Visit note: glass processor with several halls

The customer cuts and finishes flat glass and moves it with its own overhead cranes. It wants a vacuum glass lifter that hangs on the crane hook, grips a pane, and lets the operator turn it and tilt it between upright and flat by hand. They do their own repairs and pay for every stoppage, so their fitters must be able to change worn rubbers and batteries with ordinary tools.

- Load: 400 kg flat, 300 kg upright. If somebody stands a 400 kg pane up, nothing may break. Panes are up to 20 mm thick, 2.4 x 1.6 m or larger, and are picked up to 50 mm off centre.
- Movement: 90° of tilt, locked at both ends; full rotation, locked at least every quarter turn. They would like one person to manage both.
- Safety: grip of at least twice the rated load when the low-vacuum warning sounds. One leak must not drop the pane. Loss of power must not release it, and must raise an alarm.
- Size: own mass under 95 kg. Hook seat to glass at most 1.05 m with the pane flat. At most 320 mm from the glass to the foremost part, for work between racks. Stripped down quickly, it must pass a 900 mm door.
- Hook: needs an eye at least 50 mm wide inside.
- Supply: 12 V batteries for an 8-hour shift, charged overnight.
- Handling: people will pull on the handle with up to 500 N.
- Surroundings: indoors and dry. EN 13155 applies.

We expect 300 a year. It is a middle-priced product: repairs count for more than the last saving. We are a steel fabrication and machining shop. There is money for one small mould, none for casting patterns or press tools, and every weldment has to be handled by two people.

---

**What the pane asks for**

Upright is the hard case, because friction alone carries the weight. I assume a friction of 0.5 on clean, dry glass. The warning comes at -60 kPa. Twice 300 kg then needs 2 x 2.94 / 0.5 = 11.8 kN of suction.

A 20 mm pane also hangs behind any pivot I can build. That gives a tilting moment, which will size most of the steel.

**Four pads in two diagonal pairs**

Four pads with a 298 mm lip have 0.279 m² together, so they pull 16.7 kN at -60 kPa. Eight pads of 210 mm would give the same area, but with twice the arms, hoses and rubbers to repair. Two large pads lose because one leak leaves the pane on a single off-centre pad.

The pads form two vacuum circuits, each serving a diagonal pair, so either pair still straddles the pane's middle. One pair holds 300 kg upright 1.4 times over at the warning level.

The pads stand on arms 30° from level. With the arms at their longer setting the outline is 2.04 x 1.40 m, which fits the smallest pane. The arms pull out for the door; the handle is then the widest part, at about 794 mm.

**Where the hook can stand**

An eye straight above an upright pane would stand in the path of the turning arms. I put it in front of them, 65 mm before the frame's face. The upright pane's middle then lies about 200 mm behind the eye and 855 mm below it, so the pane leans about 12°, its foot toward the operator.

A longer bar would lean less but use up headroom. The hook seat is 810 mm above the tilt pivot and 945 mm above the glass when flat. The pivot sits 45 mm above the hub, which brings a flat pane's middle within 17 mm of the hook's line, so it hangs level to about 1°, or 4° when held 50 mm off centre.

The bar is 60 x 60 x 3 mm S355 tube. With 400 kg upright the hook's line passes 180 mm from its middle at the cheeks: 4.76 kN x 0.18 m = 860 N m, or 73 MPa.

**Tilt: a plain pivot and a hook**

A geared or powered tilt would let one person stand up any pane, but it adds weight, cost and something else to repair. I choose a plain 25 mm pin in bronze bushes, with a latch.

The pane's middle is 140 mm from the pivot. With 400 kg upright that is 3.92 kN x 0.14 m = 549 N m, and about 590 with the frame's own weight. The latch hook drops into a notch 43 mm from the pivot, so it carries 590 / 0.043 = 13.7 kN. A 500 N pull at the foot of the handle, 470 mm below the pivot, adds 235 N m and brings it to 19.2 kN. Its shaft lies on the notch's tangent, so load cannot lift it. The flanks are square and bind above an estimated 70 N m; with a heavy pane the hook lifts only once somebody holds it. Yoke, hook, shaft and pin are 42CrMo4. But nothing slows a heavy pane once the hook is out, so the pivot needs a gear after all, for at least 590 + 235 = 825 N m: a hand-cranked, self-locking worm on a toothed sector in front of the pivot, since the index ring turns 35 mm behind it and leaves no room for a gearbox.

**Rotation: spindle and sprung plunger**

All the vacuum and electrical equipment turns with the frame, so no rotary union or slip ring is needed.

The frame turns on a 40 mm spindle in two 30208 tapered roller bearings, back to back. Counting only their roller centres, 22 mm apart, the one nearer the glass sees 2.94 kN x 85 / 22 = 11 kN at the upright rating. Its static rating is above 60 kN. A slewing ring would be larger and dearer for no gain here.

A 16 mm plunger locks the frame every 45°, on an 80 mm radius. A 400 kg pane 50 mm off centre gives 196 N m, so 2.45 kN on the plunger. A 500 N pull at the handle's lower corner, 0.48 m out, adds 240 N m and makes it 5.5 kN, or 27 MPa in shear. Just over half a turn of a small lever draws it 13.4 mm up a face cam and parks it there, leaving both hands free.

**Arms, pads and rubbers**

Each arm is 50 x 50 x 2.5 mm tube in a broached socket, held by one ball-lock pin. Flat, at the longer setting, a quarter of 400 kg gives 981 N x 592 mm = 581 N m at the socket's mouth, or 86 MPa. With one circuit lost this doubles to 171 MPa, half the yield of S355.

Each pad floats 10 mm on two shoulder screws, so that all four meet the glass. Springs push it out; the ends of the bracket slots carry the load. The NBR rubber is stretched over an aluminium plate with a bead in a groove. It peels off without glue or tools.

**Vacuum that outlasts the power**

A 12 V pump evacuates two tanks through check valves. Per circuit there follow one half of a hand valve, a filter, a manifold gallery and two pads. A stopped pump vents nothing. Release needs the valve's lever pulled out of its notch and then turned.

A relay held in by both danger switches drops out on low vacuum, a broken wire or flat batteries. The alarm then sounds, from a separate 9 V cell if necessary. The gauge is mechanical and needs no supply.

Two 7 Ah batteries in parallel give 14 Ah. The pump takes 5 A; at a quarter duty, plus 0.15 A for the controls, that is 1.4 A, or 10 hours on paper. The 1 A charger needs some 13 hours after a full shift.

Coiled 8 mm hoses follow the arms and unplug at self-sealing couplers. The long hoses between top and bottom run in clips behind the frame. Every plug on the relay board is keyed to its own kind of header, apart from the two interchangeable battery plugs.

**Making 300 a year without castings**

Frame, sockets, handle and lift bar are sawn or bent stock and laser-cut plate, welded and coated. The cheeks' holes are reamed in line after welding, since heat would pull them apart. Boxes are 1.5 mm folded sheet, whose flanges must leave room for the press brake.

The yoke is milled from bar: a casting would need a pattern and then the same bores. Spindle, pins and bearing housing are turned. The one mould goes to the pad rubber, 1,200 a year. Bearings, bushes, pump, valves, switches and fittings are bought, so the customer can buy them too.

**Putting it together, and getting back in**

Frame and bar are welded and coated first. Then come bearings and spindle in their housing, which is bolted through hub plate and index ring; boxes and hoses; yoke, plunger, latch and lift bar as one unit; arms and pads. Each lifter is leak-tested and proof-loaded at twice its rating.

Filter bowls hang in the open behind the frame and unscrew with no cover off. A battery comes out after one cover and two strap screws.

**Check against the brief**

- 400 kg flat: met, 16.7 / 3.92 = 4.3 times at the warning level.
- 300 kg upright: met by calculation, 2.8 times; the friction is to be tested.
- 400 kg upright without breakage: met by calculation, to be proof-loaded. The latch's 20 mm shaft is worked hardest: with the handle pulled too, 9.6 kN x 27.5 mm = 264 N m, or 340 MPa against a yield of some 750. The rim of its cross-pin hole lies 4.6 mm from the neutral plane: 160 MPa, or 480 with a notch factor of 3.
- One leak: met by calculation, 1.4 times upright with the same untested friction. Loss of power: check valves keep the vacuum and the 9 V cell feeds the alarm, but the holding time isn't shown; it must be timed with the pump off.
- Tilt and rotation locks: met, 90° and every 45°. Upright itself is missed: the pane stops 12° short; the 105 mm of headroom left would gain only about 1°, so the buyer must say whether its racks take that.
- One operator: missed for heavy panes. At 300 kg the tilt takes about 450 N m, or 950 N at the foot of the handle. Without the gear one person pulling 200 N manages about 40 kg, and beyond that two people hold the lower edge, or the hoist tilts the pane with that edge on the rack; with it, one person must be able to crank 300 kg. Turning 300 kg held 50 mm off centre takes some 380 N at the handle's side. Upright, such a pane swings round once the plunger is out: the frame needs a brake for at least 196 N m that lets go only while its lever is held. One person turns it flat, where its weight has no lever.
- Smallest pane: met, 2.04 x 1.40 m.
- Mass: about 85 kg estimated without gear and brake, to be weighed; they must add less than 10 kg.
- Headroom: met, 945 mm. Depth: met, 282 mm. Door: met, 794 mm. Eye: met, 60 mm.
- 500 N on the handle: met, about 110 MPa in the tube, and at most 500 N x 0.215 m = 107 N m, or 188 MPa, in an 18 mm post that yields at 225.
- Eight-hour shift: to be tested; the pump's duty is assumed. Overnight charging suits single-shift work only.
- Rubbers and batteries with ordinary tools: met, by hand and with a cross-head screwdriver and a 4 mm hex key.
- EN 13155: to be tested. Dry halls: met.
- Shop limits: met, one mould; the frame, the heaviest weldment, weighs about 20 kg.
- Price: not costed, which must be done before release.

Nothing brakes the tilt, so a latch forced open lets a heavy pane swing flat; hence the gear. The upright pane leans 12°, which only the buyer can accept. Three more weak spots stay open. Only 26 mm separates the handle from the battery boxes at their lower corners, tight for thick gloves: its sides must move out, for which the door leaves 53 mm each. The boxes have no gaskets, so the manual must rule out wet places. Where EN 13155 asks twice the load of each circuit, as on building sites, the upright rating falls to about 210 kg, which the rating plate must state.

Open points, none of them settled in the model that follows:
- Tilt gear and rotation brake: no release without them.
- Lean: no release without the buyer's answer.
- Handle: its sides must move out.
- Price: no release until it is costed.

design.py (build123d, millimetres) builds the pieces and their assembly, and ends with product, the parts list, where each made piece names the folder of its shop programs. Its other words: bodies: what moves as one, the first standing still; joins: how the copies of a body hold; joints: a tree, each at 0 in the pose drawn; stops: copies that meet at the end of a range; followers: pushed along until they touch; springs: their two ends; cables: drawn only; order: each copy with the way it comes from, and how far; show: about six seconds of the product at work; stands: false if it is held, hung or bolted down; mounted: what a wall, door or bench holds; carries: the load of its use; yearly: how many are made in a year; spec: the ratings, loads, sizes and flows of such a product; drives: what moves each axis; tools: tool points with their payload. Part 1 of 4:

FILE: design.py
"""Crane-hung vacuum glass lifter: four pads on an X frame, 400 kg, turned and tilted by hand, 12 V."""
from math import acos, asin, atan2, cos, degrees, pi, radians, sin, sqrt, tan

from build123d import *


# Heights are given from the hub and depths from the frame's front face; the glass lies toward +y.
LEAD_IN = 0.5
PITCH = {3: 0.5, 4: 0.7, 5: 0.8, 6: 1, 8: 1.25, 10: 1.5, 16: 2}  # ISO metric coarse
CLEAR = {3: 3.2, 4: 4.5, 5: 5.5, 6: 6.6, 8: 9, 10: 11, 16: 17}
G18, G14, M5 = (9.73, 0.907), (13.16, 1.337), (5, 0.8)  # ports: ISO 228 G1/8 and G1/4, and M5
RIVET_NUT, RIVET_BULGE = {4: (6, 8.3), 5: (7, 9.3), 6: (9, 11.3)}, 1.5  # body and flush head, for threads in the tubes' thin walls

# Frame
TUBE, TUBE_WALL, TUBE_R = 60, 3, 6
FRAME_HALF = 200
OPENING_HALF = FRAME_HALF - TUBE
TUBE_MID = FRAME_HALF - TUBE / 2
WELD_GAP = 0.15
CAP_T = 3
PLATE_Y, PLATE_T, PLATE_CORNER = 44, 8, 12
BEARER_X, BEARER_W, BEARER_Y, BEARER_HOLES = 120, 20, (-42, 58), (14, 38)
BOX_SCREWS = [(x, y) for x in (-BEARER_X, BEARER_X) for y in BEARER_HOLES]
BOX_GAP = 10
SIDE_SCREW_Z, FLANGE_SCREW_X, FLANGE_SCREW_Z = 60, 187, 48
CLIP_Z, CLIP_HOLE_X, CLIP_ROWS, CLIP_DEPTH = 50, 10, (70, 86), 34

# Sockets and arms: s runs along an arm from the frame's side, o across it, anticlockwise
ARM_ANGLE, SOCKET_ROOT_Z = 30, 165
SOCKET_LENGTH, SOCKET_STOCK_WALL, SOCKET_R = 180, 5, 8
SOCKET_BORE, SOCKET_LEAD = 50.8, 1  # broached, which takes the tube's seam and its scatter out of the fit
SOCKET_WALL = (TUBE - SOCKET_BORE) / 2
ARM, ARM_WALL, ARM_R = 50, 2.5, 5  # precision tube EN 10305-5, within 0.3
ARM_START, PAD_S, ARM_END = 15, 732, 790
LOCK_PIN_S, LOCK_PIN_D, LOCK_PIN_LENGTH, LOCK_HOLE_D, ARM_STEP = 150, 12, 77, 12.5, 40
PIN_OUT = LOCK_PIN_LENGTH + 3
COUPLER_S, COUPLER_O, COUPLER_SCREW, COUPLER_LENGTH = 100, 41, 15, 54

# Handle
HANDLE_D, HANDLE_WALL, HANDLE_R, HANDLE_Y = 25, 2, 100, -45
POST_S, POST_D, PLUG_GRIP, PLUG_RIBS = 160, 18, 0.09, (5, 9, 13)
HANDLE_TIP_Z, HANDLE_SHOULDER_Z, HANDLE_HIP_Z, HANDLE_FOOT_Z = 348, 155, -212, -425
HANDLE_TOP_LEAN, HANDLE_FOOT_LEAN = 28, 33

# Pads
PAD_D, PAD_PLATE_D, PAD_PLATE_T, PAD_Y = 300, 240, 20, 100
PAD_FLAT_D, PAD_CROWN = 204, 2
BEAD_Z, BEAD_H, BEAD_DEPTH, SEAL_STRETCH = 11, 6, 2, 1  # the seal is stretched over the rim, and peels off to be changed
SEAL_RIM, SEAL_BASE, SEAL_RIB_H, SEAL_LIP, SEAL_LIP_EDGE = 9, 4, 3, 32, 1.5
RIB_RADII, RIB_W, CHANNELS = range(19, 110, 18), 8, 6
PORT_R, PORT_ANGLE, SCREEN_D, SCREEN_T = 91, 80, 18, 2
BRACKET_T, BRACKET_R, BRACKET_W, BRACKET_IN, BRACKET_OUT, BRACKET_NOSE_R = 6, 8, 84, 27, 62, 15
BRACKET_SCREW_S, BRACKET_SCREW_O = 28, 48
BRACKET_TAP, BRACKET_DRILL = 14, 16  # blind, so that no air passes the threads
GUIDE_D, GUIDE_HOLE_D, GUIDE_SLOT, GUIDE_Y, GUIDE_LENGTH = 12, 12.1, 12.6, (18, 42), 70
PAD_FLOAT = 10
HOSE_COIL_R, HOSE_COIL_O, HOSE_TURNS, HOSE_LEAD, HOSE_START_S, HOSE_START_Y = 26, 64, 11.25, 71, 124, 10
PAD_SPRING_S, PAD_SPRING_D, PAD_SPRING_WIRE, PAD_SPRING_FREE, SPRING_SEAT = 28, 15, 1.8, 55, 3
SPRING_SEAT_D = PAD_SPRING_D + 1
ARM_BACK_Y = (TUBE + ARM) / 2
PAD_SPRING_LENGTH = PAD_Y + SPRING_SEAT - ARM_BACK_Y
HUB_Z = SOCKET_ROOT_Z + PAD_S * sin(radians(ARM_ANGLE)) + PAD_D / 2

# Rotation
RING_D, RING_BORE, RING_T = 212, 101, 12
RING_Y = PLATE_Y - RING_T
INDEX_R, INDEX_D, INDEX_LEAD, INDEX_HOLES = 80, 16.5, 1.5, 8
RING_SCREW_R, RING_SINK_D = 64, 18.2  # flush screws
BEARING_BORE, BEARING_D, BEARING_T, CONE_W, CUP_W = 40, 80, 19.75, 18, 16  # ISO 355 30208
BEARING_Y = (41, 85)  # the cones' outer faces
CUP_SEAT_D = BEARING_D - 0.04  # P7
HOUSING_D, HOUSING_TAIL_D, HOUSING_SHOULDER_D, HOUSING_END_Y = 100, 94, 70, 98
COVER_PROUD = 2  # the end cover's rubber face stands before the housing's rim, 17 from the glass with the pads pushed right in
FLANGE_D, FLANGE_T = 152, 11
FLANGE_Y = PLATE_Y + PLATE_T
SPINDLE_SEAT_D, SPINDLE_ROOT_R, COLLAR_D, SPINDLE_END_Y = 32, 2, 50, 96
SPINDLE_PLAY, SPINDLE_PITCH, RELIEF_W, RELIEF_D = 0.04, 1.5, 3, 37.8
TAB_W, TAB_DEPTH, TAB_T, NUT_D, NUT_T = 6, 2.5, 1.25, 58, 9  # DIN 5406 MB8 and DIN 981 KM8
KEY_W, KEY_H, KEY_LENGTH, KEY_SEAT, KEYWAY = 10, 8, 40, 5, 3.3  # DIN 6885 A
SPINDLE_CAP_D, SPINDLE_CAP_T, SPINDLE_CAP_EDGE, SPINDLE_TAP = 45, 6, 1.5, 33

# Yoke, plunger and cam lever
YOKE_W, YOKE_FRONT, YOKE_BACK, YOKE_FOOT_Z = 52, -26, 29, -116
YOKE_BROW_Z, YOKE_FILLET, YOKE_CORNER = 42, 10.5, 2
PIVOT = Vector(-3, 45)  # y, z
QUADRANT_R, NOTCH_FLOOR, NOTCH_W, NOTCH_ANGLE, TILT = 48, 38, 14, 70, 90
DOWEL_D, DOWEL_R, DOWEL_ANGLE = 12, 30, 100
TILT_OVER = 1.5  # the stops lie beyond the notches, so that the hook always finds its way in
PLUNGER_BORE, PLUNGER_D, STEM_D, STEM_ROOT_R, STEM_SCREW = 16, 15.95, 12, 0.4, 6
PLUNGER_TIP_Y, PLUNGER_NOSE = 43, 32
PLUNGER_SPRING_D, PLUNGER_SPRING_WIRE, PLUNGER_SPRING_FREE = 15.2, 1.2, 35
CAM_D, CAM_H, CAM_BORE, CAM_MID, CAM_SLOPE, CAM_STOP, CAM_ANGLE = 26, 25, 12.3, 10.5, 35, 8.5, 12
CAM_SEAT_D, CAM_SEAT, CAM_SPIGOT_D, CAM_FLAT, CAM_SCREW, CAM_FILLET, CAM_ROOT_R = 20, 12, 19.9, 9.2, 16, 0.5, 0.8
ROD_D, ROD_HOLE, ROD_TAIL, ROD_SHOULDER, ROD_THREAD, ROD_RELIEF_D, ROD_RELIEF_W = 8, 8.1, 4, 45, 8.5, 4.6, 1.5
KNOB_D, KNOB_RISE, KNOB_TAP = 20, 8, 9  # DIN 319 E
PLUNGER_FLOOR_Y, PLUNGER_NECK_Y = YOKE_FRONT + CAM_SEAT, PLUNGER_TIP_Y - PLUNGER_NOSE
PLUNGER_SPRING_LENGTH = PLUNGER_NECK_Y - PLUNGER_FLOOR_Y
PLUNGER_LIFT = (CAM_BORE + CAM_D) / 2 * tan(radians(CAM_SLOPE))
ROD_Y = YOKE_FRONT - CAM_MID + CAM_BORE / 2 * tan(radians(CAM_SLOPE)) - ROD_D / 2
STEM_TOP_Y = ROD_Y - ROD_D / 2 - STEM_SCREW
CAM_OVER = degrees(asin(2 * CAM_STOP / CAM_D) - asin(ROD_D / CAM_D))  # from the ramp's foot or summit to the stop
CAM_OPEN = -180 - CAM_OVER

# Lift bar, tilt and latch
# The tilt is a plain pivot, which takes 450 N m with 300 kg upright and 210 N m with 400 kg flat. The handle alone tilts light panes; a heavy one is
# tilted by two at its lower edge, or by the hoist while that edge rests on the rack. The hook's square flanks bind above about 70 N m, so it lifts
# only once the pane is held, and lets go no more than a hand on the handle can catch.
# Eye and hook stay in front of the arms, which sweep past them; so an upright pane leans 12 degrees, its foot toward the operator.
BAR_FRONT, BAR_FOOT_Z, BAR_MITRE, BAR_TOP_Z = -150, 140, 20, 700
HEAD_LENGTH, VENT_D = 105, 6
EYE_D, EYE_Y, EYE_FOOT_Z, EYE_Z = 18, -65, 705, 855
EYE_R = (TUBE + EYE_D) / 2
CHEEK_T, CHEEK_R, CHEEK_TOP_Z, CHEEK_SHOULDER = 10, 23, 245, 48
HORN_W, HORN_GAP = 12, 2  # the cheek's horn swings past the index ring's face
HORN_R = RING_Y - PIVOT.X - HORN_GAP
CHEEK_WAIST = (-72, 170)
CHEEK_OUT = TUBE / 2 + CHEEK_T
CHIN_RUN, CHIN_T, CHIN_GAP, SHAFT_FLOAT = 52, 4, 2.5, 0.8
TILT_BORE, TILT_PIN_D, TILT_PIN_TAP = 25, 24.95, 24
TILT_PIN_END = CHEEK_OUT + SHAFT_FLOAT  # the washers seat on the pin, and leave the cheeks unsqueezed
BUSH_D, BUSH_LENGTH, BUSH_FLANGE_D, BUSH_FLANGE_T = 32, 25, 39, 3.5  # ISO 2795
END_WASHER_D, END_WASHER_T, END_WASHER_EDGE = 34, 4, 1
HOOK_REACH, HOOK_W, HOOK_HUB_R, HOOK_PLAY, HOOK_DEPTH, HOOK_ROOT_R = 120, 30, 17, 0.3, 20, 4.2
LATCH_R = (QUADRANT_R + NOTCH_FLOOR) / 2
LATCH_OPEN = 7
LATCH_BORE, LATCH_SHAFT_D, LATCH_BUSH_D = 20, 19.95, 23
CROSS_PIN_D, CROSS_PIN_ANGLE = 6, -100  # across the hook's pull, near the shaft's neutral plane, and driven in past the bar's foot
CROSS_HOLE_LENGTH = 2 * HOOK_HUB_R + CROSS_PIN_D / 2
SHAFT_HEAD_D, SHAFT_HEAD_T = 30, 5
ARBOR_D, ARBOR_END, CLIP_GROOVE_D, CLIP_GROOVE_W, CLIP_GROOVE_X = 12, 66, 10, 1.25, 62  # DIN 6799 10
DRIVE_D, DRIVE_SQUARE, DRIVE_FLATS, DRIVE_TAP = 16, 12, 11.95, 14
LEVER_T, LEVER_W, LEVER_LENGTH, LEVER_STOP_R, STOP_PIN_D = 8, 22, 122, 96, 6
GRIP_D, GRIP_LENGTH = 18, 95
COIL_WIRE, COIL_R, COIL_PITCH, COIL_TURNS, COIL_X, COIL_BEND_R, COIL_LEG, COIL_FREE = 2, 8, 2.4, 4, -60, 4, 4, 45
COIL_HOLE = COIL_WIRE + 0.2

# Boxes
SHEET, BEND_R, SEAM, LIP, LIP_SCREW, BOX_BACK = 1.5, 1.5, 0.6, 22, 12, 100
FOLD, CORNER_GAP = SHEET + BEND_R, 0.5
CLINCH_HOLE = {4: 5.4, 5: 6.4}
PUMP_BOX = dict(half=160, height=170, front=-65, slope=0, way=1)
CONTROL_BOX = dict(half=168, height=145, front=-50, slope=52, way=-1)
COVER_SCREW_X, COVER_HOLE = 135, 5.5
SIDE_W, SIDE_HALF, SIDE_FRONT, SIDE_BACK, SIDE_STEP, SIDE_FLANGE = 130, 90, -40, 75, 12, 24
SIDE_GLAND, GLAND_HOLE, GROMMET_HOLE = (28, 54), 16.5, 10
BATTERY, BATTERY_X, TERMINAL_X, TERMINAL_Z = (65, 94, 151), 72.5, 22, -60  # 12 V 7 Ah
STRAP_W, STRAP_T, STRAP_LIP, STRAP_PLAY = 22, 2, 16, 0.8
STRAP_SCREW_X = (BATTERY[0] + 5) / 2 + STRAP_PLAY
FUSE_X, FUSE_HOLE = 18, 12.5

# Inside the pump box, from the middle of its floor
TANK_D, TANK_WALL, TANK_LENGTH, TANK_Z = 70, 2, 190, (54, 127)
TANK_END_T, TANK_END_SET, TANK_BOSS_D, TANK_BOSS_H = 4, 3, 24, 11
FOOT_T, FOOT_W, FOOT_LENGTH, FOOT_X, FOOT_SCREW = 6, 25, 100, 60, 18
TANK_Y = BOX_BACK - SHEET - FOOT_T - TANK_D / 2
TANK_MID_Z = sum(TANK_Z) / 2
TANK_PORT_X = TANK_LENGTH / 2 - TANK_END_SET + TANK_BOSS_H
PUMP_AT, PUMP_FEET, MOUNT_H, PUMP_PORT = Vector(40, -19), [(x, y) for x in (-70, 46) for y in (-31, 31)], 15, Vector(-35, 0, 82)
PUMP_EXHAUST = Vector(-PUMP_PORT.X, 0, PUMP_PORT.Z)
EXHAUST_Z, EXHAUST_HOLE, VENT_SLOT, VENTS = 140, 10.5, (50, 5), [(PUMP_AT.Y, z) for z in range(30, 71, 10)]
CHARGER_Y, CHARGER_Z, CHARGER_SCREW, INLET = -32, 75, 35, (14, 24)
GLAND_Y, HOSE_Y = 78, 70
CONDUIT_X, PUMP_GLAND_X, TANK_HOSE_X = -138, -105, (118, 142)

# Inside the control box, from the middle of its roof
MANIFOLD_HALF, MANIFOLD_W, MANIFOLD_Y = 80, 30, 78
GALLERY_D, GALLERY_END, OUTLET_X, GAUGE_OUTLET_X, MANIFOLD_SCREW_X = 8, 20, (26, 56), 41, 7
PORT_TAP = {G14: 10.5, G18: 8, M5: 6}
OUTLET_HOLE, INLET_HOLE = 18, 13
STRAIGHT_H, ELBOW_H, ELBOW_REACH, CHECK_H, HOSE_IN = 20, 15, 20, 36, 6  # push-in fittings
VALVE_Y, VALVE_Z, VALVE_SIZE, VALVE_SCREW, VALVE_HOLE = 35, -95, (45, 56, 50), 20, 18
VALVE_IN_X, VALVE_PORT_Y, VALVE_OUT_Z = (135, 152), 49, (-82, -104)
VALVE_SUCK, VALVE_PULL, GATE_H, GATE_W, GATE_DEPTH = -90, 5, 8, 4, 4  # the lever's lug lies in a notch at each end of its quarter turn
LEFT_GLAND_Z, RIGHT_GLAND_Z, ROOF_GLAND_X, BREAKER_AT, BREAKER_HOLE = -40, -85, -145, (-18, -45), 12.5
CELL_AT, CELL_BOX = (0, -20), (56, 21, 34)  # drawer for a 9 V cell, IEC 6LR61
BOARD_W, BOARD_H, BOARD_T, BOARD_Z, BOARD_INSET, STANDOFF_H, STANDOFF_D = 110, 66, 1.6, -102, 5, 8, 4.2
BOARD_HOLES = [(i * (BOARD_W / 2 - BOARD_INSET), j * (BOARD_H / 2 - BOARD_INSET)) for i in (-1, 1) for j in (-1, 1)]
PLUG_KINDS = {  # each of another family, so that no plug fits a wrong header; the two batteries' are alike and may change places
    "Board plug": dict(columns=2, rows=1, pitch=(3.96, 0), hole=1.7, size=(8, 8.5, 16.5)),  # JST VH
    "Power plug": dict(columns=2, rows=2, pitch=(4.2, 5.5), hole=1.4, size=(9.6, 9.6, 20)),  # Molex Mini-Fit Jr.
    "Switch plug": dict(columns=4, rows=2, pitch=(3, 3), hole=1, size=(15.6, 7.4, 17)),  # Molex Micro-Fit 3.0
    "Panel plug": dict(columns=8, rows=1, pitch=(2.5, 0), hole=0.95, size=(22.4, 5.8, 10)),  # JST XH
    "Valve plug": dict(columns=6, rows=1, pitch=(2, 0), hole=0.75, size=(13.9, 4.5, 8)),  # JST PH
}
PLUGS = {"left battery": ("Board plug", -36, 22), "right battery": ("Board plug", 36, 22), "power": ("Power plug", -18, 22), "switches": ("Switch plug", 8, 22),
         "panel": ("Panel plug", -22, -24), "valve": ("Valve plug", 26, -24)}
LEADS = {  # the plug, and the pins of the red and the black wire
    "left battery": ("left battery", 1, 2), "right battery": ("right battery", 1, 2), "pump": ("power", 3, 1), "breaker": ("power", 2, 4),
    "danger A": ("switches", 5, 1), "switch A": ("switches", 2, 6), "switch B": ("switches", 3, 7), "danger B": ("switches", 4, 8),
    "meter": ("panel", 1, 2), "ready lamp": ("panel", 3, 4), "alarm": ("panel", 5, 6), "main switch": ("panel", 7, 8),
    "valve run": ("valve", 1, 2), "valve arm": ("valve", 4, 3), "cell": ("valve", 5, 6),
}

# Filters, on the back of the hub plate, where their bowls are seen and unscrewed with no cover off
FILTER_X, FILTER_Z, FILTER_HEAD, FILTER_EAR, FILTER_SCREW_Z = 96, -50, (60, 40, 22), (16, 3, 38), (12, 30)
FILTER_PORT_X, FILTER_STUB, BOWL_D, BOWL_H, BOWL_WALL = 22, 10, 26, 40, 2

# Panel on the control box's slope
GAUGE_X, METER_X, ALARM_X, BUTTON_X = -88, -7, 57, 106
GAUGE_HOLE, METER_HOLE, PILOT_HOLE = 52.5, 31, 22.5
DIAL_SWEEP, DIAL_TICKS = 270, 11  # 0 to -100 kPa
PANEL_DEPTH = 38

X, Y, Z = Vector(1, 0, 0), Vector(0, 1, 0), Vector(0, 0, 1)
UP = (Align.CENTER, Align.CENTER, Align.MIN)
DOWN = (Align.CENTER, Align.CENTER, Align.MAX)
SIDES = (1, -1)


def polar(radius, angle):
    return Vector(radius * cos(radians(angle)), radius * sin(radians(angle)))


def at(point, z_dir=Z, x_dir=None):
    """A place whose z points along z_dir."""
    z_dir = Vector(z_dir).normalized()
    return Location(Plane(point, x_dir or (Y if abs(z_dir.X) > 0.9 else X - z_dir * z_dir.X), z_dir))


def spot(place, *point):
    return (place * Pos(*point)).position


def heading(place, way):
    return spot(place, *way) - place.position


def tangent(point, radius, side):
    """Where a line from the point touches a circle about the origin."""
    return polar(radius, degrees(atan2(point.Y, point.X) + side * acos(radius / point.length)))


LATCH = polar(LATCH_R, NOTCH_ANGLE) + polar(HOOK_REACH, NOTCH_ANGLE + 90)  # from the pivot, on the notch's tangent: load cannot lift the hook
STOP_PIN = Vector(-(LEVER_W + STOP_PIN_D) / 2, LEVER_STOP_R).rotate(Axis.Z, LATCH_OPEN)  # from the latch shaft
DOWEL = polar(DOWEL_R, DOWEL_ANGLE)
PORT = polar(PORT_R, PORT_ANGLE)
POST = Vector(FRAME_HALF, SOCKET_ROOT_Z) + polar(POST_S, ARM_ANGLE)
INDEX_POINTS = [polar(INDEX_R, k * 360 / INDEX_HOLES) for k in range(INDEX_HOLES)]
RING_SCREWS = [polar(RING_SCREW_R, (k + 0.5) * 360 / INDEX_HOLES) for k in range(INDEX_HOLES)]
FILTER_SCREWS = [(side * FILTER_X, -FILTER_Z - z) for side in (-1, 1) for z in FILTER_SCREW_Z]
BRACKET_SCREWS = [(i * BRACKET_SCREW_S, j * BRACKET_SCREW_O) for j in SIDES for i in SIDES]
HANDLE_HALF = [Vector(POST.X - (z - POST.Y) * tan(radians(HANDLE_TOP_LEAN)), z) for z in (HANDLE_TIP_Z, HANDLE_SHOULDER_Z)]
HANDLE_HALF += [Vector(POST.X + (z + POST.Y) * tan(radians(HANDLE_FOOT_LEAN)), z) for z in (HANDLE_HIP_Z, HANDLE_FOOT_Z)]
HANDLE_CORNERS = HANDLE_HALF + [Vector(-p.X, p.Y) for p in reversed(HANDLE_HALF)]

# The latch spring, about its shaft: the long leg bears on the front of its hole in the cheek, the short one sits in the shaft's head
COIL_ANCHOR = STOP_PIN + Vector(-(STOP_PIN_D - COIL_WIRE) / 2, 0).rotate(Axis.Z, 20)
COIL_START = tangent(COIL_ANCHOR, COIL_R, 1)
COIL_RUN = (COIL_START - COIL_ANCHOR).normalized()
COIL_SEAT = COIL_START + COIL_RUN * (COIL_LEG + COIL_BEND_R)
COIL_TIPS = (COIL_ANCHOR + Z * (3 - CHEEK_OUT - LEAD_IN + 4), COIL_SEAT + Z * (-CHEEK_OUT - SHAFT_FLOAT - LEAD_IN))


# ---- Features that many pieces share

def holes(diameter, depth, way, *points):
    """Round holes that start at the points and run along way."""
    with Locations(*[at(p, way) for p in points]):
        Cylinder(diameter / 2, depth, align=UP, mode=Mode.SUBTRACT)


def sinks(diameter, size, way, *points):
    """Lead-in chamfers at the mouths of holes."""
    with Locations(*[at(p, way) for p in points]):
        Cone(diameter / 2 + size, diameter / 2, size, align=UP, mode=Mode.SUBTRACT)


def drilled(diameter, depth, way, *points):
    """Blind holes with the drill's point."""
    holes(diameter, depth, way, *points)
    with Locations(*[at(Vector(p) + way * depth, way) for p in points]):
        Cone(diameter / 2, 0, diameter / 2 / tan(radians(59)), align=UP, mode=Mode.SUBTRACT)


def tapped(size, depth, way, *points):
    """Blind tapped holes, drilled three pitches deeper than their thread."""
    holes(size, depth, way, *points)
    holes(size - PITCH[size], depth + 3 * PITCH[size], way, *points)


def nut_seats(size, wall, way, *points):
    """Countersunk holes for rivet nuts."""
    body, head = RIVET_NUT[size]
    holes(body, wall, way, *points)
    sinks(body, (head - body) / 2, way, *points)


def stud(diameter, length, way, *points):
    with Locations(*[at(p, way) for p in points]):
        Cylinder(diameter / 2, length, align=UP)


def hexagon(flats, start, length):
    with BuildSketch(Plane.XY.offset(start)) as section:
        RegularPolygon(flats / 2, 6, major_radius=False)
    extrude(section.sketch, length)


def outline(plane, points, radii=()):
    """A closed outline; radii: (corner number, radius)."""
    with BuildSketch(plane) as section:
        with BuildLine():
            Polyline(*points, close=True)
        make_face()
        for k, radius in radii:
            fillet(section.vertices().sort_by_distance(Vector(points[k]))[0], radius)
    return section.sketch


def turned(points, radii=()):
    """Revolves a half section, given as (radius, z), about z."""
    revolve(outline(Plane.XZ, points, radii), Axis.Z)


def tube_section(plane, size, wall, radius):
    with BuildSketch(plane) as section:
        RectangleRounded(size, size, radius)
        RectangleRounded(size - 2 * wall, size - 2 * wall, radius - wall, mode=Mode.SUBTRACT)
    return section.sketch


def folded(plane, points, thickness=SHEET, radius=BEND_R):
    """The section of a folded sheet whose middle line runs through the points."""
    points = [Vector(p) for p in points]
    runs = [(b - a).normalized() for a, b in zip(points, points[1:])]
    joints = list(zip([runs[0], *runs], [*runs, runs[-1]]))
    shifts = [Z.cross(a + b) * (thickness / 2 / (1 + a.dot(b))) for a, b in joints]
    rim = [p + s for p, s in zip(points, shifts)] + [p - s for p, s in zip(points, shifts)][::-1]
    radii = []
    for k, (a, b) in list(enumerate(joints))[1:-1]:
        inner, outer = (k, len(rim) - 1 - k)[::1 if a.cross(b).Z > 0 else -1]
        radii += [(inner, radius), (outer, radius + thickness)]
    return outline(plane, rim, radii)


def ring(outer, bore, length):
    with BuildPart() as part:
        Cylinder(outer / 2, length, align=UP)
        holes(bore, length, Z, (0, 0, 0))
    return part.part


def washer(outer, bore, length, edge):
    with BuildPart() as part:
        turned([(bore / 2, 0), (outer / 2, 0), (outer / 2, length - edge), (outer / 2 - edge, length), (bore / 2, length)])
    return part.part


# ---- Frame

UPRIGHT_HOLES = [(size, (x, y, side * z), way) for size, x, y, z, way in (
    (6, TUBE / 2, 0, SIDE_SCREW_Z, -X), (4, FLANGE_SCREW_X - TUBE_MID, -TUBE / 2, FLANGE_SCREW_Z, Y), (5, 0, TUBE / 2, CLIP_Z, -Y)) for side in SIDES]
RAIL_HOLES = [(x, y - TUBE / 2, TUBE / 2) for x, y in BOX_SCREWS]
COUPLER_HOLES = [((COUPLER_S + i * COUPLER_SCREW, j * TUBE / 2, 0), Y * -j) for j in SIDES for i in SIDES]
ARM_LOCK_HOLES = [(s - ARM_START, -ARM / 2, 0) for s in (LOCK_PIN_S, LOCK_PIN_S - ARM_STEP)]
ARM_GUIDE_HOLES = [(PAD_S - ARM_START, -ARM / 2, TUBE / 2 - y) for y in GUIDE_Y]
ARM_SPRING_HOLES = [(PAD_S - ARM_START + i * PAD_SPRING_S, 0, -ARM / 2) for i in SIDES]


def make_frame_upright():
    with BuildPart() as part:
        extrude(tube_section(Plane.XY, TUBE, TUBE_WALL, TUBE_R), FRAME_HALF, both=True)
        for size, point, way in UPRIGHT_HOLES:
            nut_seats(size, TUBE_WALL, way, point)
    return part.part


def make_frame_rail():
    with BuildPart() as part:
        extrude(tube_section(Plane.YZ, TUBE, TUBE_WALL, TUBE_R), OPENING_HALF, both=True)
        nut_seats(6, TUBE_WALL, -Z, *RAIL_HOLES)
    return part.part


def make_tube_cap():
    side = TUBE - 2 * (TUBE_WALL + WELD_GAP)
    with BuildPart() as part:
        with BuildSketch():
            RectangleRounded(side, side, TUBE_R - TUBE_WALL)
        extrude(amount=CAP_T)
    return part.part


def make_arm_socket():
    with BuildPart() as part:
        with BuildSketch(Plane.YZ.offset(-TUBE)):
            RectangleRounded(TUBE, TUBE, SOCKET_R)
            RectangleRounded(SOCKET_BORE, SOCKET_BORE, SOCKET_R - SOCKET_STOCK_WALL, mode=Mode.SUBTRACT)
        extrude(amount=SOCKET_LENGTH + TUBE)
        chamfer(part.faces().sort_by(Axis.X)[-1].inner_wires()[0].edges(), SOCKET_LEAD)
        split(bisect_by=Plane((0, 0, 0), z_dir=polar(1, -ARM_ANGLE)))
        holes(LOCK_HOLE_D, TUBE, Y, (LOCK_PIN_S, -TUBE / 2, 0))
        for point, way in COUPLER_HOLES:  # on both sides, so that one socket serves every corner
            holes(4, SOCKET_WALL, way, point)
    return part.part


def make_hub_plate():
    side = 2 * (OPENING_HALF - WELD_GAP)
    with BuildPart() as part:
        with BuildSketch() as plan:
            Rectangle(side, side)
            chamfer(plan.vertices(), PLATE_CORNER)
        extrude(amount=PLATE_T)
        holes(HOUSING_D + 0.5, PLATE_T, Z, (0, 0, 0))
        holes(INDEX_D + 2, PLATE_T, Z, *INDEX_POINTS)
        holes(CLEAR[8], PLATE_T, Z, *RING_SCREWS)
        holes(4, PLATE_T, Z, *FILTER_SCREWS)  # behind the index ring
    return part.part


def make_handle():
    with BuildPart() as part:
        with BuildLine() as path:
            FilletPolyline(*HANDLE_CORNERS, radius=HANDLE_R)
        with BuildSketch(Plane(HANDLE_CORNERS[0], z_dir=HANDLE_CORNERS[1] - HANDLE_CORNERS[0])):
            Circle(HANDLE_D / 2)
            Circle(HANDLE_D / 2 - HANDLE_WALL, mode=Mode.SUBTRACT)
        sweep(path=path.line)
    return part.part


def make_handle_post():
    with BuildPart() as part:
        Cylinder(POST_D / 2, -HANDLE_Y - HANDLE_D / 2, align=UP)
    return part.part


# ---- Arms and pads

def make_arm():
    with BuildPart() as part:
        extrude(tube_section(Plane.YZ, ARM, ARM_WALL, ARM_R), ARM_END - ARM_START)
        holes(LOCK_HOLE_D, ARM, Y, *ARM_LOCK_HOLES)
        holes(GUIDE_HOLE_D, ARM, Y, *ARM_GUIDE_HOLES)
        nut_seats(6, ARM_WALL, Z, *ARM_SPRING_HOLES)
    return part.part


def pad_rim(r):
    """The plate's rim with the groove that the seal's bead sits in, from its back down."""
    return [(r, -PAD_CROWN), (r, -BEAD_Z), (r - BEAD_DEPTH, -BEAD_Z), (r - BEAD_DEPTH, -BEAD_Z - BEAD_H), (r, -BEAD_Z - BEAD_H), (r, 1 - PAD_PLATE_T), (r - 1, -PAD_PLATE_T)]


def make_pad_plate():
    with BuildPart() as part:
        turned([(0, 0), (PAD_FLAT_D / 2, 0), *pad_rim(PAD_PLATE_D / 2), (0, -PAD_PLATE_T)])
        holes(8, BRACKET_TAP, -Z, *BRACKET_SCREWS)
        drilled(8 - PITCH[8], BRACKET_DRILL, -Z, *BRACKET_SCREWS)
        holes(SPRING_SEAT_D, SPRING_SEAT, -Z, *[(i * PAD_SPRING_S, 0) for i in SIDES])
        holes(G14[0], PAD_PLATE_T, -Z, PORT)
        holes(SCREEN_D, SCREEN_T, Z, PORT - Z * PAD_PLATE_T)
    return part.part


def make_pad_seal():
    r, lip, face = PAD_PLATE_D / 2, PAD_D / 2, -PAD_PLATE_T - SEAL_BASE
    with BuildPart() as part:
        skirt = [(0, face), (r + 8, face), (lip - 2, -SEAL_LIP), (lip - 0.5, -SEAL_LIP), (lip, SEAL_LIP_EDGE - SEAL_LIP), (r + SEAL_RIM + 3, -PAD_PLATE_T + 2), (r + SEAL_RIM, -PAD_CROWN)]
        turned([*skirt, *pad_rim(r - SEAL_STRETCH), (0, -PAD_PLATE_T)], [(1, 6), (5, 10), (6, 3)])
        with BuildSketch(Plane.XY.offset(face)):  # ribs that the glass bears on, crossed by air channels
            for radius in reversed(RIB_RADII):
                Circle(radius + RIB_W / 2)
                Circle(radius - RIB_W / 2, mode=Mode.SUBTRACT)
            with PolarLocations(0, CHANNELS, PORT_ANGLE):
                Rectangle(r, RIB_W, align=(Align.MIN, Align.CENTER), mode=Mode.SUBTRACT)
            with Locations(PORT):
                Circle(SCREEN_D / 2 + 3, mode=Mode.SUBTRACT)
        extrude(amount=-SEAL_RIB_H)
        holes(SCREEN_D - 4, SEAL_BASE, Z, PORT + Z * face)
    return part.part


def make_pad_bracket():
    mid, nose = BRACKET_IN + BRACKET_T / 2, Vector(0, PAD_Y - GUIDE_Y[0])
    slot = GUIDE_Y[1] - GUIDE_Y[0] + PAD_FLOAT + GUIDE_D
    waist = Vector(BRACKET_W / 2, 6 * BRACKET_T)
    touch = tangent(waist - nose, BRACKET_NOSE_R, 1) + nose
    with BuildPart() as part:
        extrude(folded(Plane.YZ, [(BRACKET_OUT, BRACKET_T / 2), (mid, BRACKET_T / 2), (mid, waist.Y)], BRACKET_T, BRACKET_R), BRACKET_W / 2, both=True)
        fillet(part.edges().filter_by(Axis.Z).group_by(Axis.Y)[-1], BRACKET_T / 2)
        with BuildSketch(Plane.XZ.offset(-BRACKET_IN)):
            with BuildLine():
                Polyline((-touch.X, touch.Y), (-waist.X, waist.Y), waist, touch)
                RadiusArc((-touch.X, touch.Y), touch, BRACKET_NOSE_R)
            make_face()
            with Locations((0, nose.Y + GUIDE_D / 2 - slot / 2)):  # the slot's ends limit the float and carry the load
                SlotOverall(slot, GUIDE_SLOT, rotation=90, mode=Mode.SUBTRACT)
        extrude(amount=-BRACKET_T)
        holes(CLEAR[8], BRACKET_T, Z, *BRACKET_SCREWS[:2])
    return part.part


def make_pad_spring():
    return ring(PAD_SPRING_D, PAD_SPRING_D - 2 * PAD_SPRING_WIRE, PAD_SPRING_LENGTH)


# ---- Rotation: the round pieces have their z along the product's y

CUP_Y = (BEARING_Y[0] + BEARING_T, BEARING_Y[1] - BEARING_T)  # the shoulder between the cups
SPINDLE_NOSE_Y = YOKE_FRONT + 0.5
SPINDLE_SINK = SPINDLE_ROOT_R + LEAD_IN  # the yoke's chamfer clears the radius at the spindle's collar
RELIEF_Y = BEARING_Y[1] - 2.5
KEY_Y = (YOKE_FRONT + YOKE_BACK) / 2
CAM_SCREW_HOLE = Vector(YOKE_W / 2, YOKE_FRONT + CAM_SEAT / 2, -INDEX_R)


def make_index_ring():
    with BuildPart() as part:
        Cylinder(RING_D / 2, RING_T, align=UP)
        holes(RING_BORE, RING_T, Z, (0, 0, 0))
        holes(INDEX_D, RING_T, Z, *INDEX_POINTS)
        sinks(INDEX_D, INDEX_LEAD, Z, *INDEX_POINTS)
        holes(CLEAR[8], RING_T, Z, *RING_SCREWS)
        sinks(CLEAR[8], (RING_SINK_D - CLEAR[8]) / 2, Z, *RING_SCREWS)
    return part.part


def make_bearing_housing():
    seat, nose, tail, flange, c = CUP_SEAT_D / 2, HOUSING_D / 2, HOUSING_TAIL_D / 2, FLANGE_D / 2, 2 * LEAD_IN
    back = FLANGE_Y + FLANGE_T
    with BuildPart() as part:
        turned([(seat + c, RING_Y), (nose - c, RING_Y), (nose, RING_Y + c), (nose, FLANGE_Y), (flange, FLANGE_Y), (flange, back - c), (flange - c, back), (tail, back),
                (tail, HOUSING_END_Y - c), (tail - c, HOUSING_END_Y), (seat + c, HOUSING_END_Y), (seat, HOUSING_END_Y - c), (seat, CUP_Y[1]),
                (HOUSING_SHOULDER_D / 2, CUP_Y[1]), (HOUSING_SHOULDER_D / 2, CUP_Y[0]), (seat, CUP_Y[0]), (seat, RING_Y + c)])
        holes(8, FLANGE_T, Z, *[p + Z * FLANGE_Y for p in RING_SCREWS])
    return part.part


def make_spindle():
    seat, collar, journal, c = (SPINDLE_SEAT_D - SPINDLE_PLAY) / 2, COLLAR_D / 2, BEARING_BORE / 2, 2 * LEAD_IN
    with BuildPart() as part:
        turned([(0, SPINDLE_NOSE_Y), (seat - c, SPINDLE_NOSE_Y), (seat, SPINDLE_NOSE_Y + c), (seat, YOKE_BACK), (collar, YOKE_BACK), (collar, BEARING_Y[0] - c), (collar - c, BEARING_Y[0]),
                (journal, BEARING_Y[0]), (journal, RELIEF_Y), (RELIEF_D / 2, RELIEF_Y), (RELIEF_D / 2, RELIEF_Y + RELIEF_W), (journal, RELIEF_Y + RELIEF_W),
                (journal, SPINDLE_END_Y - c), (journal - c, SPINDLE_END_Y), (0, SPINDLE_END_Y)], [(3, SPINDLE_ROOT_R)])
        tapped(16, SPINDLE_TAP, Z, (0, 0, SPINDLE_NOSE_Y))
        with BuildSketch(Plane.ZX.offset(SPINDLE_SEAT_D / 2 - KEY_SEAT)):
            with Locations((KEY_Y, 0)):
                SlotOverall(KEY_LENGTH, KEY_W)
        extrude(amount=KEY_H, mode=Mode.SUBTRACT)
        with BuildSketch(Plane.ZX.offset(journal - TAB_DEPTH)):  # for the tab washer's tongue
            with Locations((SPINDLE_END_Y, 0)):
                SlotCenterToCenter(2 * (SPINDLE_END_Y - BEARING_Y[1]), TAB_W)
        extrude(amount=TAB_DEPTH, mode=Mode.SUBTRACT)
    return part.part


def make_spindle_cap():
    return washer(SPINDLE_CAP_D, CLEAR[16], SPINDLE_CAP_T, SPINDLE_CAP_EDGE)


def yoke_section(plane):
    brow = Vector(PIVOT.X - sqrt(QUADRANT_R**2 - (PIVOT.Y - YOKE_BROW_Z) ** 2), YOKE_BROW_Z)
    nape = Vector(YOKE_BACK, PIVOT.Y + sqrt(QUADRANT_R**2 - (YOKE_BACK - PIVOT.X) ** 2))
    with BuildSketch(plane) as section:
        with BuildLine():
            Polyline(nape, (YOKE_BACK, YOKE_FOOT_Z), (YOKE_FRONT, YOKE_FOOT_Z), (YOKE_FRONT, YOKE_BROW_Z), brow)
            RadiusArc(brow, nape, QUADRANT_R)
        make_face()
        fillet(section.vertices().sort_by_distance((YOKE_FRONT, YOKE_BROW_Z))[0], YOKE_FILLET)
        fillet(section.vertices().group_by(Axis.Y)[0], YOKE_CORNER)
    return section.sketch


def make_yoke():
    with BuildPart() as part:
        extrude(yoke_section(Plane.YZ), YOKE_W / 2, both=True)
        with BuildSketch(Plane.YZ):
            with Locations(PIVOT):
                with PolarLocations(NOTCH_FLOOR, 2, NOTCH_ANGLE, TILT, endpoint=True):
                    Rectangle(NOTCH_W, NOTCH_W, align=(Align.MIN, Align.CENTER))
        extrude(amount=YOKE_W, both=True, mode=Mode.SUBTRACT)
        for diameter, centre in ((BUSH_D, PIVOT), (DOWEL_D, PIVOT + DOWEL)):
            holes(diameter, YOKE_W, X, (-YOKE_W / 2, centre.X, centre.Y))
            for side in SIDES:
                sinks(diameter, LEAD_IN, X * -side, (side * YOKE_W / 2, centre.X, centre.Y))
        for diameter, z, mouth in ((SPINDLE_SEAT_D, 0, SPINDLE_SINK), (PLUNGER_BORE, -INDEX_R, 2 * LEAD_IN)):
            holes(diameter, YOKE_BACK - YOKE_FRONT, -Y, (0, YOKE_BACK, z))
            sinks(diameter, mouth, -Y, (0, YOKE_BACK, z))
        drilled(CAM_SEAT_D, CAM_SEAT + 1, Y, (0, YOKE_FRONT, -INDEX_R))
        sinks(CAM_SEAT_D, 2 * LEAD_IN, Y, (0, YOKE_FRONT, -INDEX_R))
        holes(6, YOKE_W / 2, -X, CAM_SCREW_HOLE)
        with Locations((0, KEY_Y, 0)):
            Box(KEY_W, YOKE_BACK - YOKE_FRONT, SPINDLE_SEAT_D / 2 + KEYWAY, align=DOWN, mode=Mode.SUBTRACT)
    return part.part


def make_plunger():
    nose, stem, top, neck, c = PLUNGER_D / 2, STEM_D / 2, STEM_TOP_Y, PLUNGER_NECK_Y, INDEX_LEAD
    with BuildPart() as part:
        turned([(0, top), (stem - LEAD_IN, top), (stem, top + LEAD_IN), (stem, neck), (nose, neck), (nose, PLUNGER_TIP_Y - c), (nose - c, PLUNGER_TIP_Y), (0, PLUNGER_TIP_Y)], [(3, STEM_ROOT_R)])
        holes(ROD_HOLE, STEM_D, X, (-stem, 0, ROD_Y))
        holes(5, ROD_Y - top, Z, (0, 0, top))
    return part.part


def make_plunger_spring():
    return ring(PLUNGER_SPRING_D, PLUNGER_SPRING_D - 2 * PLUNGER_SPRING_WIRE, PLUNGER_SPRING_LENGTH)


def make_cam():
    """Half a turn takes the lever up the ramp and over its summit; there it lies against the stop and keeps the plunger out."""
    bore, spigot, rim, c = CAM_BORE / 2, CAM_SPIGOT_D / 2, CAM_D / 2, LEAD_IN
    corner = [(0, 0), (CAM_D, 0), (CAM_D, CAM_D), (0, CAM_D)]
    ramp = Plane((0, CAM_STOP, CAM_MID), -Y, -X).rotated((0, CAM_SLOPE, 0))
    flat = Plane(polar(CAM_FLAT, -CAM_ANGLE) - Z * 3 * c, polar(1, -CAM_ANGLE), polar(1, 90 - CAM_ANGLE))  # for the set screw
    with BuildPart() as part:
        turned([(bore, -CAM_SEAT), (spigot - c, -CAM_SEAT), (spigot, c - CAM_SEAT), (spigot, 0), (rim, 0), (rim, CAM_H - c), (rim - c, CAM_H), (bore, CAM_H)], [(3, CAM_ROOT_R)])
        for plane in (ramp, flat):
            extrude(outline(plane, corner, [(0, CAM_FILLET)]), CAM_D, both=True, mode=Mode.SUBTRACT)
    return part.part


def make_cam_lever():
    """About the plunger's axis, with the knob's thread toward z."""
    rod, neck, size, end, c = ROD_D / 2, ROD_RELIEF_D / 2, 6 / 2, ROD_SHOULDER + ROD_THREAD, LEAD_IN
    with BuildPart() as part:
        turned([(0, -ROD_TAIL), (rod - c, -ROD_TAIL), (rod, c - ROD_TAIL), (rod, ROD_SHOULDER), (neck, ROD_SHOULDER), (neck, ROD_SHOULDER + ROD_RELIEF_W),
                (size, ROD_SHOULDER + ROD_RELIEF_W), (size, end - c), (size - c, end), (0, end)])
    return part.part


# ---- Lift bar, tilt and latch: flat pieces lie with x along the product's y and y up

CHIN_TOP = Vector(BAR_FRONT, BAR_FOOT_Z)
CHIN_END = CHIN_TOP + Vector(CHIN_RUN, -CHIN_RUN)
HEAD_VENT = (0, TUBE / 2, -TUBE / 2)


def make_lift_bar():
    with BuildPart() as part:
        extrude(tube_section(Plane.XY.offset(-TUBE), TUBE, TUBE_WALL, TUBE_R), BAR_TOP_Z - BAR_FOOT_Z + TUBE)
        split(bisect_by=Plane((0, -TUBE / 2, 0), z_dir=Z.rotate(Axis.X, BAR_MITRE)))  # room for the hook's hub
    return part.part


def make_bar_head():
    with BuildPart() as part:
        extrude(tube_section(Plane.XZ, TUBE, TUBE_WALL, TUBE_R), -HEAD_LENGTH)
        holes(VENT_D, TUBE_WALL, Z, HEAD_VENT)  # weld vent
    return part.part


EYE_LEG = EYE_Z + EYE_D / 2 - EYE_R - EYE_FOOT_Z


def make_lift_eye():
    with BuildPart() as part:
        with BuildLine() as path:
            Line((EYE_R, 0), (EYE_R, EYE_LEG))
            CenterArc((0, EYE_LEG), EYE_R, 0, 180)
            Line((-EYE_R, EYE_LEG), (-EYE_R, 0))
        with BuildSketch(Plane((EYE_R, 0, 0), z_dir=Y)):
            Circle(EYE_D / 2)
        sweep(path=path.line)
    return part.part


CHEEK_HOLES = [(TILT_BORE, Vector(0, 0)), (LATCH_BUSH_D, LATCH), (STOP_PIN_D, LATCH + STOP_PIN)]


def make_cheek():
    """About the pivot. The yoke's dowel swings a little over a quarter turn between the shoulder and the horn."""
    root = sqrt(CHEEK_R**2 - (DOWEL_D / 2) ** 2)
    shoulder = [Vector(r, DOWEL_D / 2).rotate(Axis.Z, DOWEL_ANGLE + TILT_OVER) for r in (root, CHEEK_SHOULDER)]
    corners = ((CHEEK_R, DOWEL_D / 2), (HORN_R, DOWEL_D / 2), (HORN_R, DOWEL_D / 2 + HORN_W))
    horn = [Vector(sqrt(r**2 - drop**2), -drop).rotate(Axis.Z, DOWEL_ANGLE - TILT - TILT_OVER) for r, drop in corners]
    back = [Vector(p) - PIVOT for p in (CHEEK_WAIST, (BAR_FRONT + TUBE, CHEEK_TOP_Z), (BAR_FRONT, CHEEK_TOP_Z), CHIN_TOP, CHIN_END)]
    belly = (tangent(back[-1], CHEEK_R, 1), tangent(horn[-1], CHEEK_R, -1))
    with BuildPart() as part:
        with BuildSketch() as plan:
            with BuildLine():
                Polyline(*shoulder, *back, belly[0])
                RadiusArc(*belly, -CHEEK_R)
                Line(belly[1], horn[2])
                RadiusArc(horn[2], horn[1], -HORN_R)
                Line(horn[1], horn[0])
                RadiusArc(horn[0], shoulder[0], -CHEEK_R)
            make_face()
            for corner, radius in ((shoulder[0], 5), (horn[0], 3), (shoulder[1], 20), (back[0], 40), (back[1], 5), (back[2], 5), (back[4], 20)):
                fillet(plan.vertices().sort_by_distance(corner)[0], radius)
        extrude(amount=CHEEK_T, dir=Z)
        for diameter, centre in CHEEK_HOLES:
            holes(diameter, CHEEK_T, Z, centre)
    return part.part


def make_chin_plate():
    with BuildPart() as part:
        Box(TUBE - 2 * WELD_GAP, (CHIN_END - CHIN_TOP).length - CHIN_GAP - 4, CHIN_T, align=(Align.CENTER, Align.MAX, Align.MIN))
    return part.part


def make_tilt_pin():
    with BuildPart() as part:
        Cylinder(TILT_PIN_D / 2, 2 * TILT_PIN_END)
        chamfer(part.edges().filter_by(GeomType.CIRCLE), 2 * LEAD_IN)
        for side in SIDES:
            tapped(10, TILT_PIN_TAP, Z * -side, (0, 0, side * TILT_PIN_END))
    return part.part


def make_end_washer():
    return washer(END_WASHER_D, CLEAR[10], END_WASHER_T, END_WASHER_EDGE)


def hook_section(plane):
    """About its shaft, with the tooth along x."""
    near, far = (HOOK_REACH + side * (NOTCH_W / 2 - HOOK_PLAY) for side in (-1, 1))
    tip, throat = NOTCH_FLOOR - LATCH_R, QUADRANT_R - LATCH_R + HOOK_ROOT_R
    crest = Vector(HOOK_REACH * 0.7, throat + HOOK_DEPTH)
    ends = (polar(HOOK_HUB_R, -10), tangent(crest, HOOK_HUB_R, 1))
    corners = [(HOOK_REACH - 25, throat), (near, throat), (near, tip), (far, tip), (far, crest.Y), crest]
    with BuildSketch(plane) as section:
        with BuildLine():
            Polyline(ends[0], *corners, ends[1])
            ThreePointArc(ends[1], (-HOOK_HUB_R, 0), ends[0])
        make_face()
        for corner, radius in zip([ends[0], *corners], (HOOK_ROOT_R, 30, HOOK_ROOT_R, 1, 1, 14, 60)):
            fillet(section.vertices().sort_by_distance(corner)[0], radius)
    return section.sketch


def make_latch_hook():
    with BuildPart() as part:
        extrude(hook_section(Plane.XY), HOOK_W / 2, both=True)
        holes(LATCH_BORE, HOOK_W, Z, (0, 0, -HOOK_W / 2))
        for side in SIDES:
            sinks(LATCH_BORE, LEAD_IN, Z * -side, (0, 0, side * HOOK_W / 2))
        holes(CROSS_PIN_D, CROSS_HOLE_LENGTH, -polar(1, CROSS_PIN_ANGLE), polar(HOOK_HUB_R, CROSS_PIN_ANGLE))
    return part.part


SHAFT_SHOULDER = CHEEK_OUT + SHAFT_FLOAT
SHAFT_END = SHAFT_SHOULDER + LEVER_T - 0.5
SHAFT_PIN_WAY = polar(1, NOTCH_ANGLE - 90 + CROSS_PIN_ANGLE)


def make_latch_shaft():
    body, head, arbor, drive, groove, c = LATCH_SHAFT_D / 2, SHAFT_HEAD_D / 2, ARBOR_D / 2, DRIVE_D / 2, CLIP_GROOVE_D / 2, LEAD_IN
    brim = -SHAFT_SHOULDER - SHAFT_HEAD_T
    with BuildPart() as part:
        turned([(0, -ARBOR_END), (arbor - c, -ARBOR_END), (arbor, c - ARBOR_END), (arbor, -CLIP_GROOVE_X - CLIP_GROOVE_W), (groove, -CLIP_GROOVE_X - CLIP_GROOVE_W),
                (groove, -CLIP_GROOVE_X), (arbor, -CLIP_GROOVE_X), (arbor, brim), (head - c, brim), (head, brim + c), (head, -SHAFT_SHOULDER), (body, -SHAFT_SHOULDER),
                (body, SHAFT_SHOULDER - c), (body - c, SHAFT_SHOULDER), (drive, SHAFT_SHOULDER), (drive, SHAFT_END - c), (drive - c, SHAFT_END), (0, SHAFT_END)])
        with Locations((0, 0, SHAFT_SHOULDER)), PolarLocations((DRIVE_FLATS + DRIVE_D) / 2, 4):
            Box(DRIVE_D, DRIVE_D, LEVER_T, align=UP, mode=Mode.SUBTRACT)
        tapped(6, DRIVE_TAP, -Z, (0, 0, SHAFT_END))
        holes(CROSS_PIN_D, LATCH_BORE, -SHAFT_PIN_WAY, SHAFT_PIN_WAY * (LATCH_BORE / 2))
        holes(COIL_HOLE, SHAFT_HEAD_T, Z, COIL_SEAT + Z * brim)
    return part.part


def make_latch_lever():
    with BuildPart() as part:
        with BuildSketch():
            with Locations((0, LEVER_LENGTH / 2)):
                SlotCenterToCenter(LEVER_LENGTH, LEVER_W, rotation=90)
            Circle(DRIVE_D / 2 + LEVER_T)
            Rectangle(DRIVE_SQUARE, DRIVE_SQUARE, mode=Mode.SUBTRACT)
        extrude(amount=LEVER_T)
        holes(8, LEVER_T, Z, (0, LEVER_LENGTH))
    return part.part

def make_latch_spring():
    """A torsion spring that opening the latch winds tighter."""
    start, end = COIL_START + Z * COIL_X, COIL_START + Z * (COIL_X + COIL_TURNS * COIL_PITCH)
    legs = ([COIL_TIPS[0], COIL_ANCHOR + Z * COIL_X, start], [end, COIL_SEAT + Z * end.Z, COIL_TIPS[1]])
    with BuildPart() as part:
        for corners in legs:
            with BuildLine() as path:
                FilletPolyline(*corners, radius=COIL_BEND_R)
            with BuildSketch(Plane(corners[0], z_dir=corners[1] - corners[0])):
                Circle(COIL_WIRE / 2)
            sweep(path=path.line)
        with Locations((0, 0, COIL_X - COIL_WIRE / 2 - 0.02)):  # the coils
            add(ring(2 * COIL_R + COIL_WIRE + 0.04, 2 * COIL_R - COIL_WIRE - 0.04, COIL_TURNS * COIL_PITCH + COIL_WIRE + 0.04))
    return part.part


# ---- Boxes: each stands about the middle of the wall that is screwed to the frame

def box_tray(half, height, front, slope, way):
    """Back, mounting wall, two sides and two lips; the cover closes the rest."""
    t, top, face = SHEET / 2, height - SHEET, front + SHEET
    section = [(face + t, LIP), (face + t, t), (BOX_BACK - t, t), (BOX_BACK - t, top - t), (BOX_BACK - LIP, top - t)]
    root, edge, rim = BOX_BACK - FOLD - SHEET, face + SEAM, top - SEAM
    corner = max(slope - SHEET / 2, FOLD)
    wall = [(root, 0), (edge, 0), (edge, rim - corner), (edge + corner, rim), (root, rim)]
    with BuildPart() as part:
        extrude(folded(Plane.YZ, [(y, way * z) for y, z in section]), half - FOLD, both=True)
        extrude(folded(Plane.XY.offset(way * FOLD), [(t - half, root), (t - half, BOX_BACK - t), (half - t, BOX_BACK - t), (half - t, root)]), top - 2 * FOLD, dir=Z * way)
        for y0, y1, z0, z1 in ((face + FOLD, root, 0, SHEET), (face, face + SHEET, FOLD, LIP), (BOX_BACK - LIP, root, top - SHEET, top)):  # wall and lips reach the sides, and the gap is welded shut
            extrude(outline(Plane.YZ, [(y0, way * z0), (y1, way * z0), (y1, way * z1), (y0, way * z1)]), half - SHEET - CORNER_GAP, both=True)
        for side in SIDES:
            extrude(outline(Plane.YZ.offset(side * half), [(y, way * z) for y, z in wall]), SHEET, dir=X * -side)
        holes(CLEAR[6], SHEET, Z * way, *BOX_SCREWS)
        for point, inward in cover_screws(half, height, front, slope, way):
            holes(CLINCH_HOLE[4], SHEET, inward, point + inward * SHEET)
    return part.part


def cover_screws(half, height, front, slope, way):
    return [(Vector(i * COVER_SCREW_X, front, way * LIP_SCREW), Y) for i in (-1, 0, 1)] + [(Vector(i * COVER_SCREW_X, BOX_BACK - LIP_SCREW, way * height), Z * -way) for i in SIDES]


def box_cover(half, height, front, slope, way):
    t = SHEET / 2
    run = slope - SHEET * (1 - sqrt(0.5))
    corner = [(front + t, height - t - run), (front + t + run, height - t)] if slope else [(front + t, height - t)]
    with BuildPart() as part:
        extrude(folded(Plane.YZ, [(y, way * z) for y, z in [(front + t, 0), *corner, (BOX_BACK, height - t)]]), half, both=True)
        for point, inward in cover_screws(half, height, front, slope, way):
            holes(COVER_HOLE, SHEET, inward, point)
    return part.part


PUMP_MOUNTS = [PUMP_AT + Vector(p) for p in PUMP_FEET]
TANK_SCREWS = [(i * FOOT_X, BOX_BACK, TANK_MID_Z + j * FOOT_SCREW) for i in SIDES for j in SIDES]
CHARGER_SCREWS = [(-PUMP_BOX["half"], CHARGER_Y, CHARGER_Z + i * CHARGER_SCREW) for i in SIDES]
PUMP_GLANDS = [(x, GLAND_Y, 0) for x in (CONDUIT_X, PUMP_GLAND_X)]
PUMP_GROMMETS = [(x, HOSE_Y, 0) for x in TANK_HOSE_X]
WALL_X = CONTROL_BOX["half"]
OUTLETS = [(side * x, MANIFOLD_Y, 0) for side in (-1, 1) for x in OUTLET_X]
MANIFOLD_SCREWS = [(i * MANIFOLD_SCREW_X, MANIFOLD_Y, 0) for i in SIDES]
VALVE_SCREWS = [(WALL_X, VALVE_Y + i * VALVE_SCREW, VALVE_Z) for i in SIDES]
CONTROL_GLANDS = [((ROOF_GLAND_X, GLAND_Y, 0), Z), ((-WALL_X, GLAND_Y, LEFT_GLAND_Z), -X), ((WALL_X, GLAND_Y, RIGHT_GLAND_Z), X)]
INLETS = [(side * (MANIFOLD_HALF + ELBOW_H), MANIFOLD_Y, 0) for side in (-1, 1)]
CONTROL_GROMMETS = [(x, HOSE_Y, 0) for x in VALVE_IN_X] + [(side * (FILTER_X + FILTER_PORT_X), MANIFOLD_Y, 0) for side in (-1, 1)]
STANDOFFS = [(x, BOX_BACK, BOARD_Z + y) for x, y in BOARD_HOLES]
PANEL = at((0, CONTROL_BOX["front"] + CONTROL_BOX["slope"] / 2, CONTROL_BOX["slope"] / 2 - CONTROL_BOX["height"]), -Y - Z)
SIDE_SCREWS = [(SIDE_W, SIDE_BACK - LIP_SCREW, i * SIDE_SCREW_Z) for i in SIDES]
STRAP_SCREWS = [(BATTERY_X + i * STRAP_SCREW_X, SIDE_BACK, 0) for i in SIDES]


def make_box_bearer():
    """A pair clamps a box's mounting wall, and carries the part of it that overhangs the frame."""
    with BuildPart() as part:
        with Locations((0, sum(BEARER_Y) / 2)):
            Box(BEARER_W, BEARER_Y[1] - BEARER_Y[0], BOX_GAP, align=UP)
        holes(CLEAR[6], BOX_GAP, Z, *[(0, y) for y in BEARER_HOLES])
    return part.part


def make_pump_tray():
    with BuildPart() as part:
        add(box_tray(**PUMP_BOX))
        holes(CLEAR[4], SHEET, Z, *PUMP_MOUNTS)
        holes(GLAND_HOLE, SHEET, Z, *PUMP_GLANDS)
        holes(GROMMET_HOLE, SHEET, Z, *PUMP_GROMMETS)
        holes(CLEAR[5], SHEET, -Y, *TANK_SCREWS)
        holes(CLEAR[4], SHEET, X, *CHARGER_SCREWS)
        with Locations((-PUMP_BOX["half"], CHARGER_Y, CHARGER_Z)):
            Box(2 * SHEET, INLET[0] + 1, INLET[1] + 1, mode=Mode.SUBTRACT)
        holes(EXHAUST_HOLE, SHEET, -X, (PUMP_BOX["half"], PUMP_AT.Y, EXHAUST_Z))
        with BuildSketch(Plane.YZ.offset(PUMP_BOX["half"])):  # cooling slots beside the pump
            with Locations(*VENTS):
                SlotOverall(*VENT_SLOT)
        extrude(amount=-SHEET, mode=Mode.SUBTRACT)
    return part.part


def make_pump_cover():
    return box_cover(**PUMP_BOX)


def make_control_tray():
    with BuildPart() as part:
        add(box_tray(**CONTROL_BOX))
        holes(OUTLET_HOLE, SHEET, -Z, *OUTLETS)
        holes(INLET_HOLE, SHEET, -Z, *INLETS)
        holes(CLEAR[5], SHEET, -Z, *MANIFOLD_SCREWS)
        holes(GROMMET_HOLE, SHEET, -Z, *CONTROL_GROMMETS)
        for point, out in CONTROL_GLANDS:
            holes(GLAND_HOLE, SHEET, -out, point)
        holes(VALVE_HOLE, SHEET, -X, (WALL_X, VALVE_Y, VALVE_Z))
        holes(CLEAR[5], SHEET, -X, *VALVE_SCREWS)
        holes(BREAKER_HOLE, SHEET, -X, (WALL_X, *BREAKER_AT))
        with Locations((WALL_X, *CELL_AT)):
            Box(2 * SHEET, CELL_BOX[0] + 0.4, CELL_BOX[1] + 0.4, mode=Mode.SUBTRACT)
        holes(STANDOFF_D, SHEET, -Y, *STANDOFFS)
    return part.part


def make_control_cover():
    with BuildPart() as part:
        add(box_cover(**CONTROL_BOX))
        with BuildSketch(Plane(PANEL)):
            for x, diameter in ((GAUGE_X, GAUGE_HOLE), (ALARM_X, PILOT_HOLE), (BUTTON_X, PILOT_HOLE)):
                with Locations((x, 0)):
                    Circle(diameter / 2)
            with Locations((METER_X, 0)):
                Rectangle(METER_HOLE, METER_HOLE)
        extrude(amount=FOLD, both=True, mode=Mode.SUBTRACT)
    return part.part
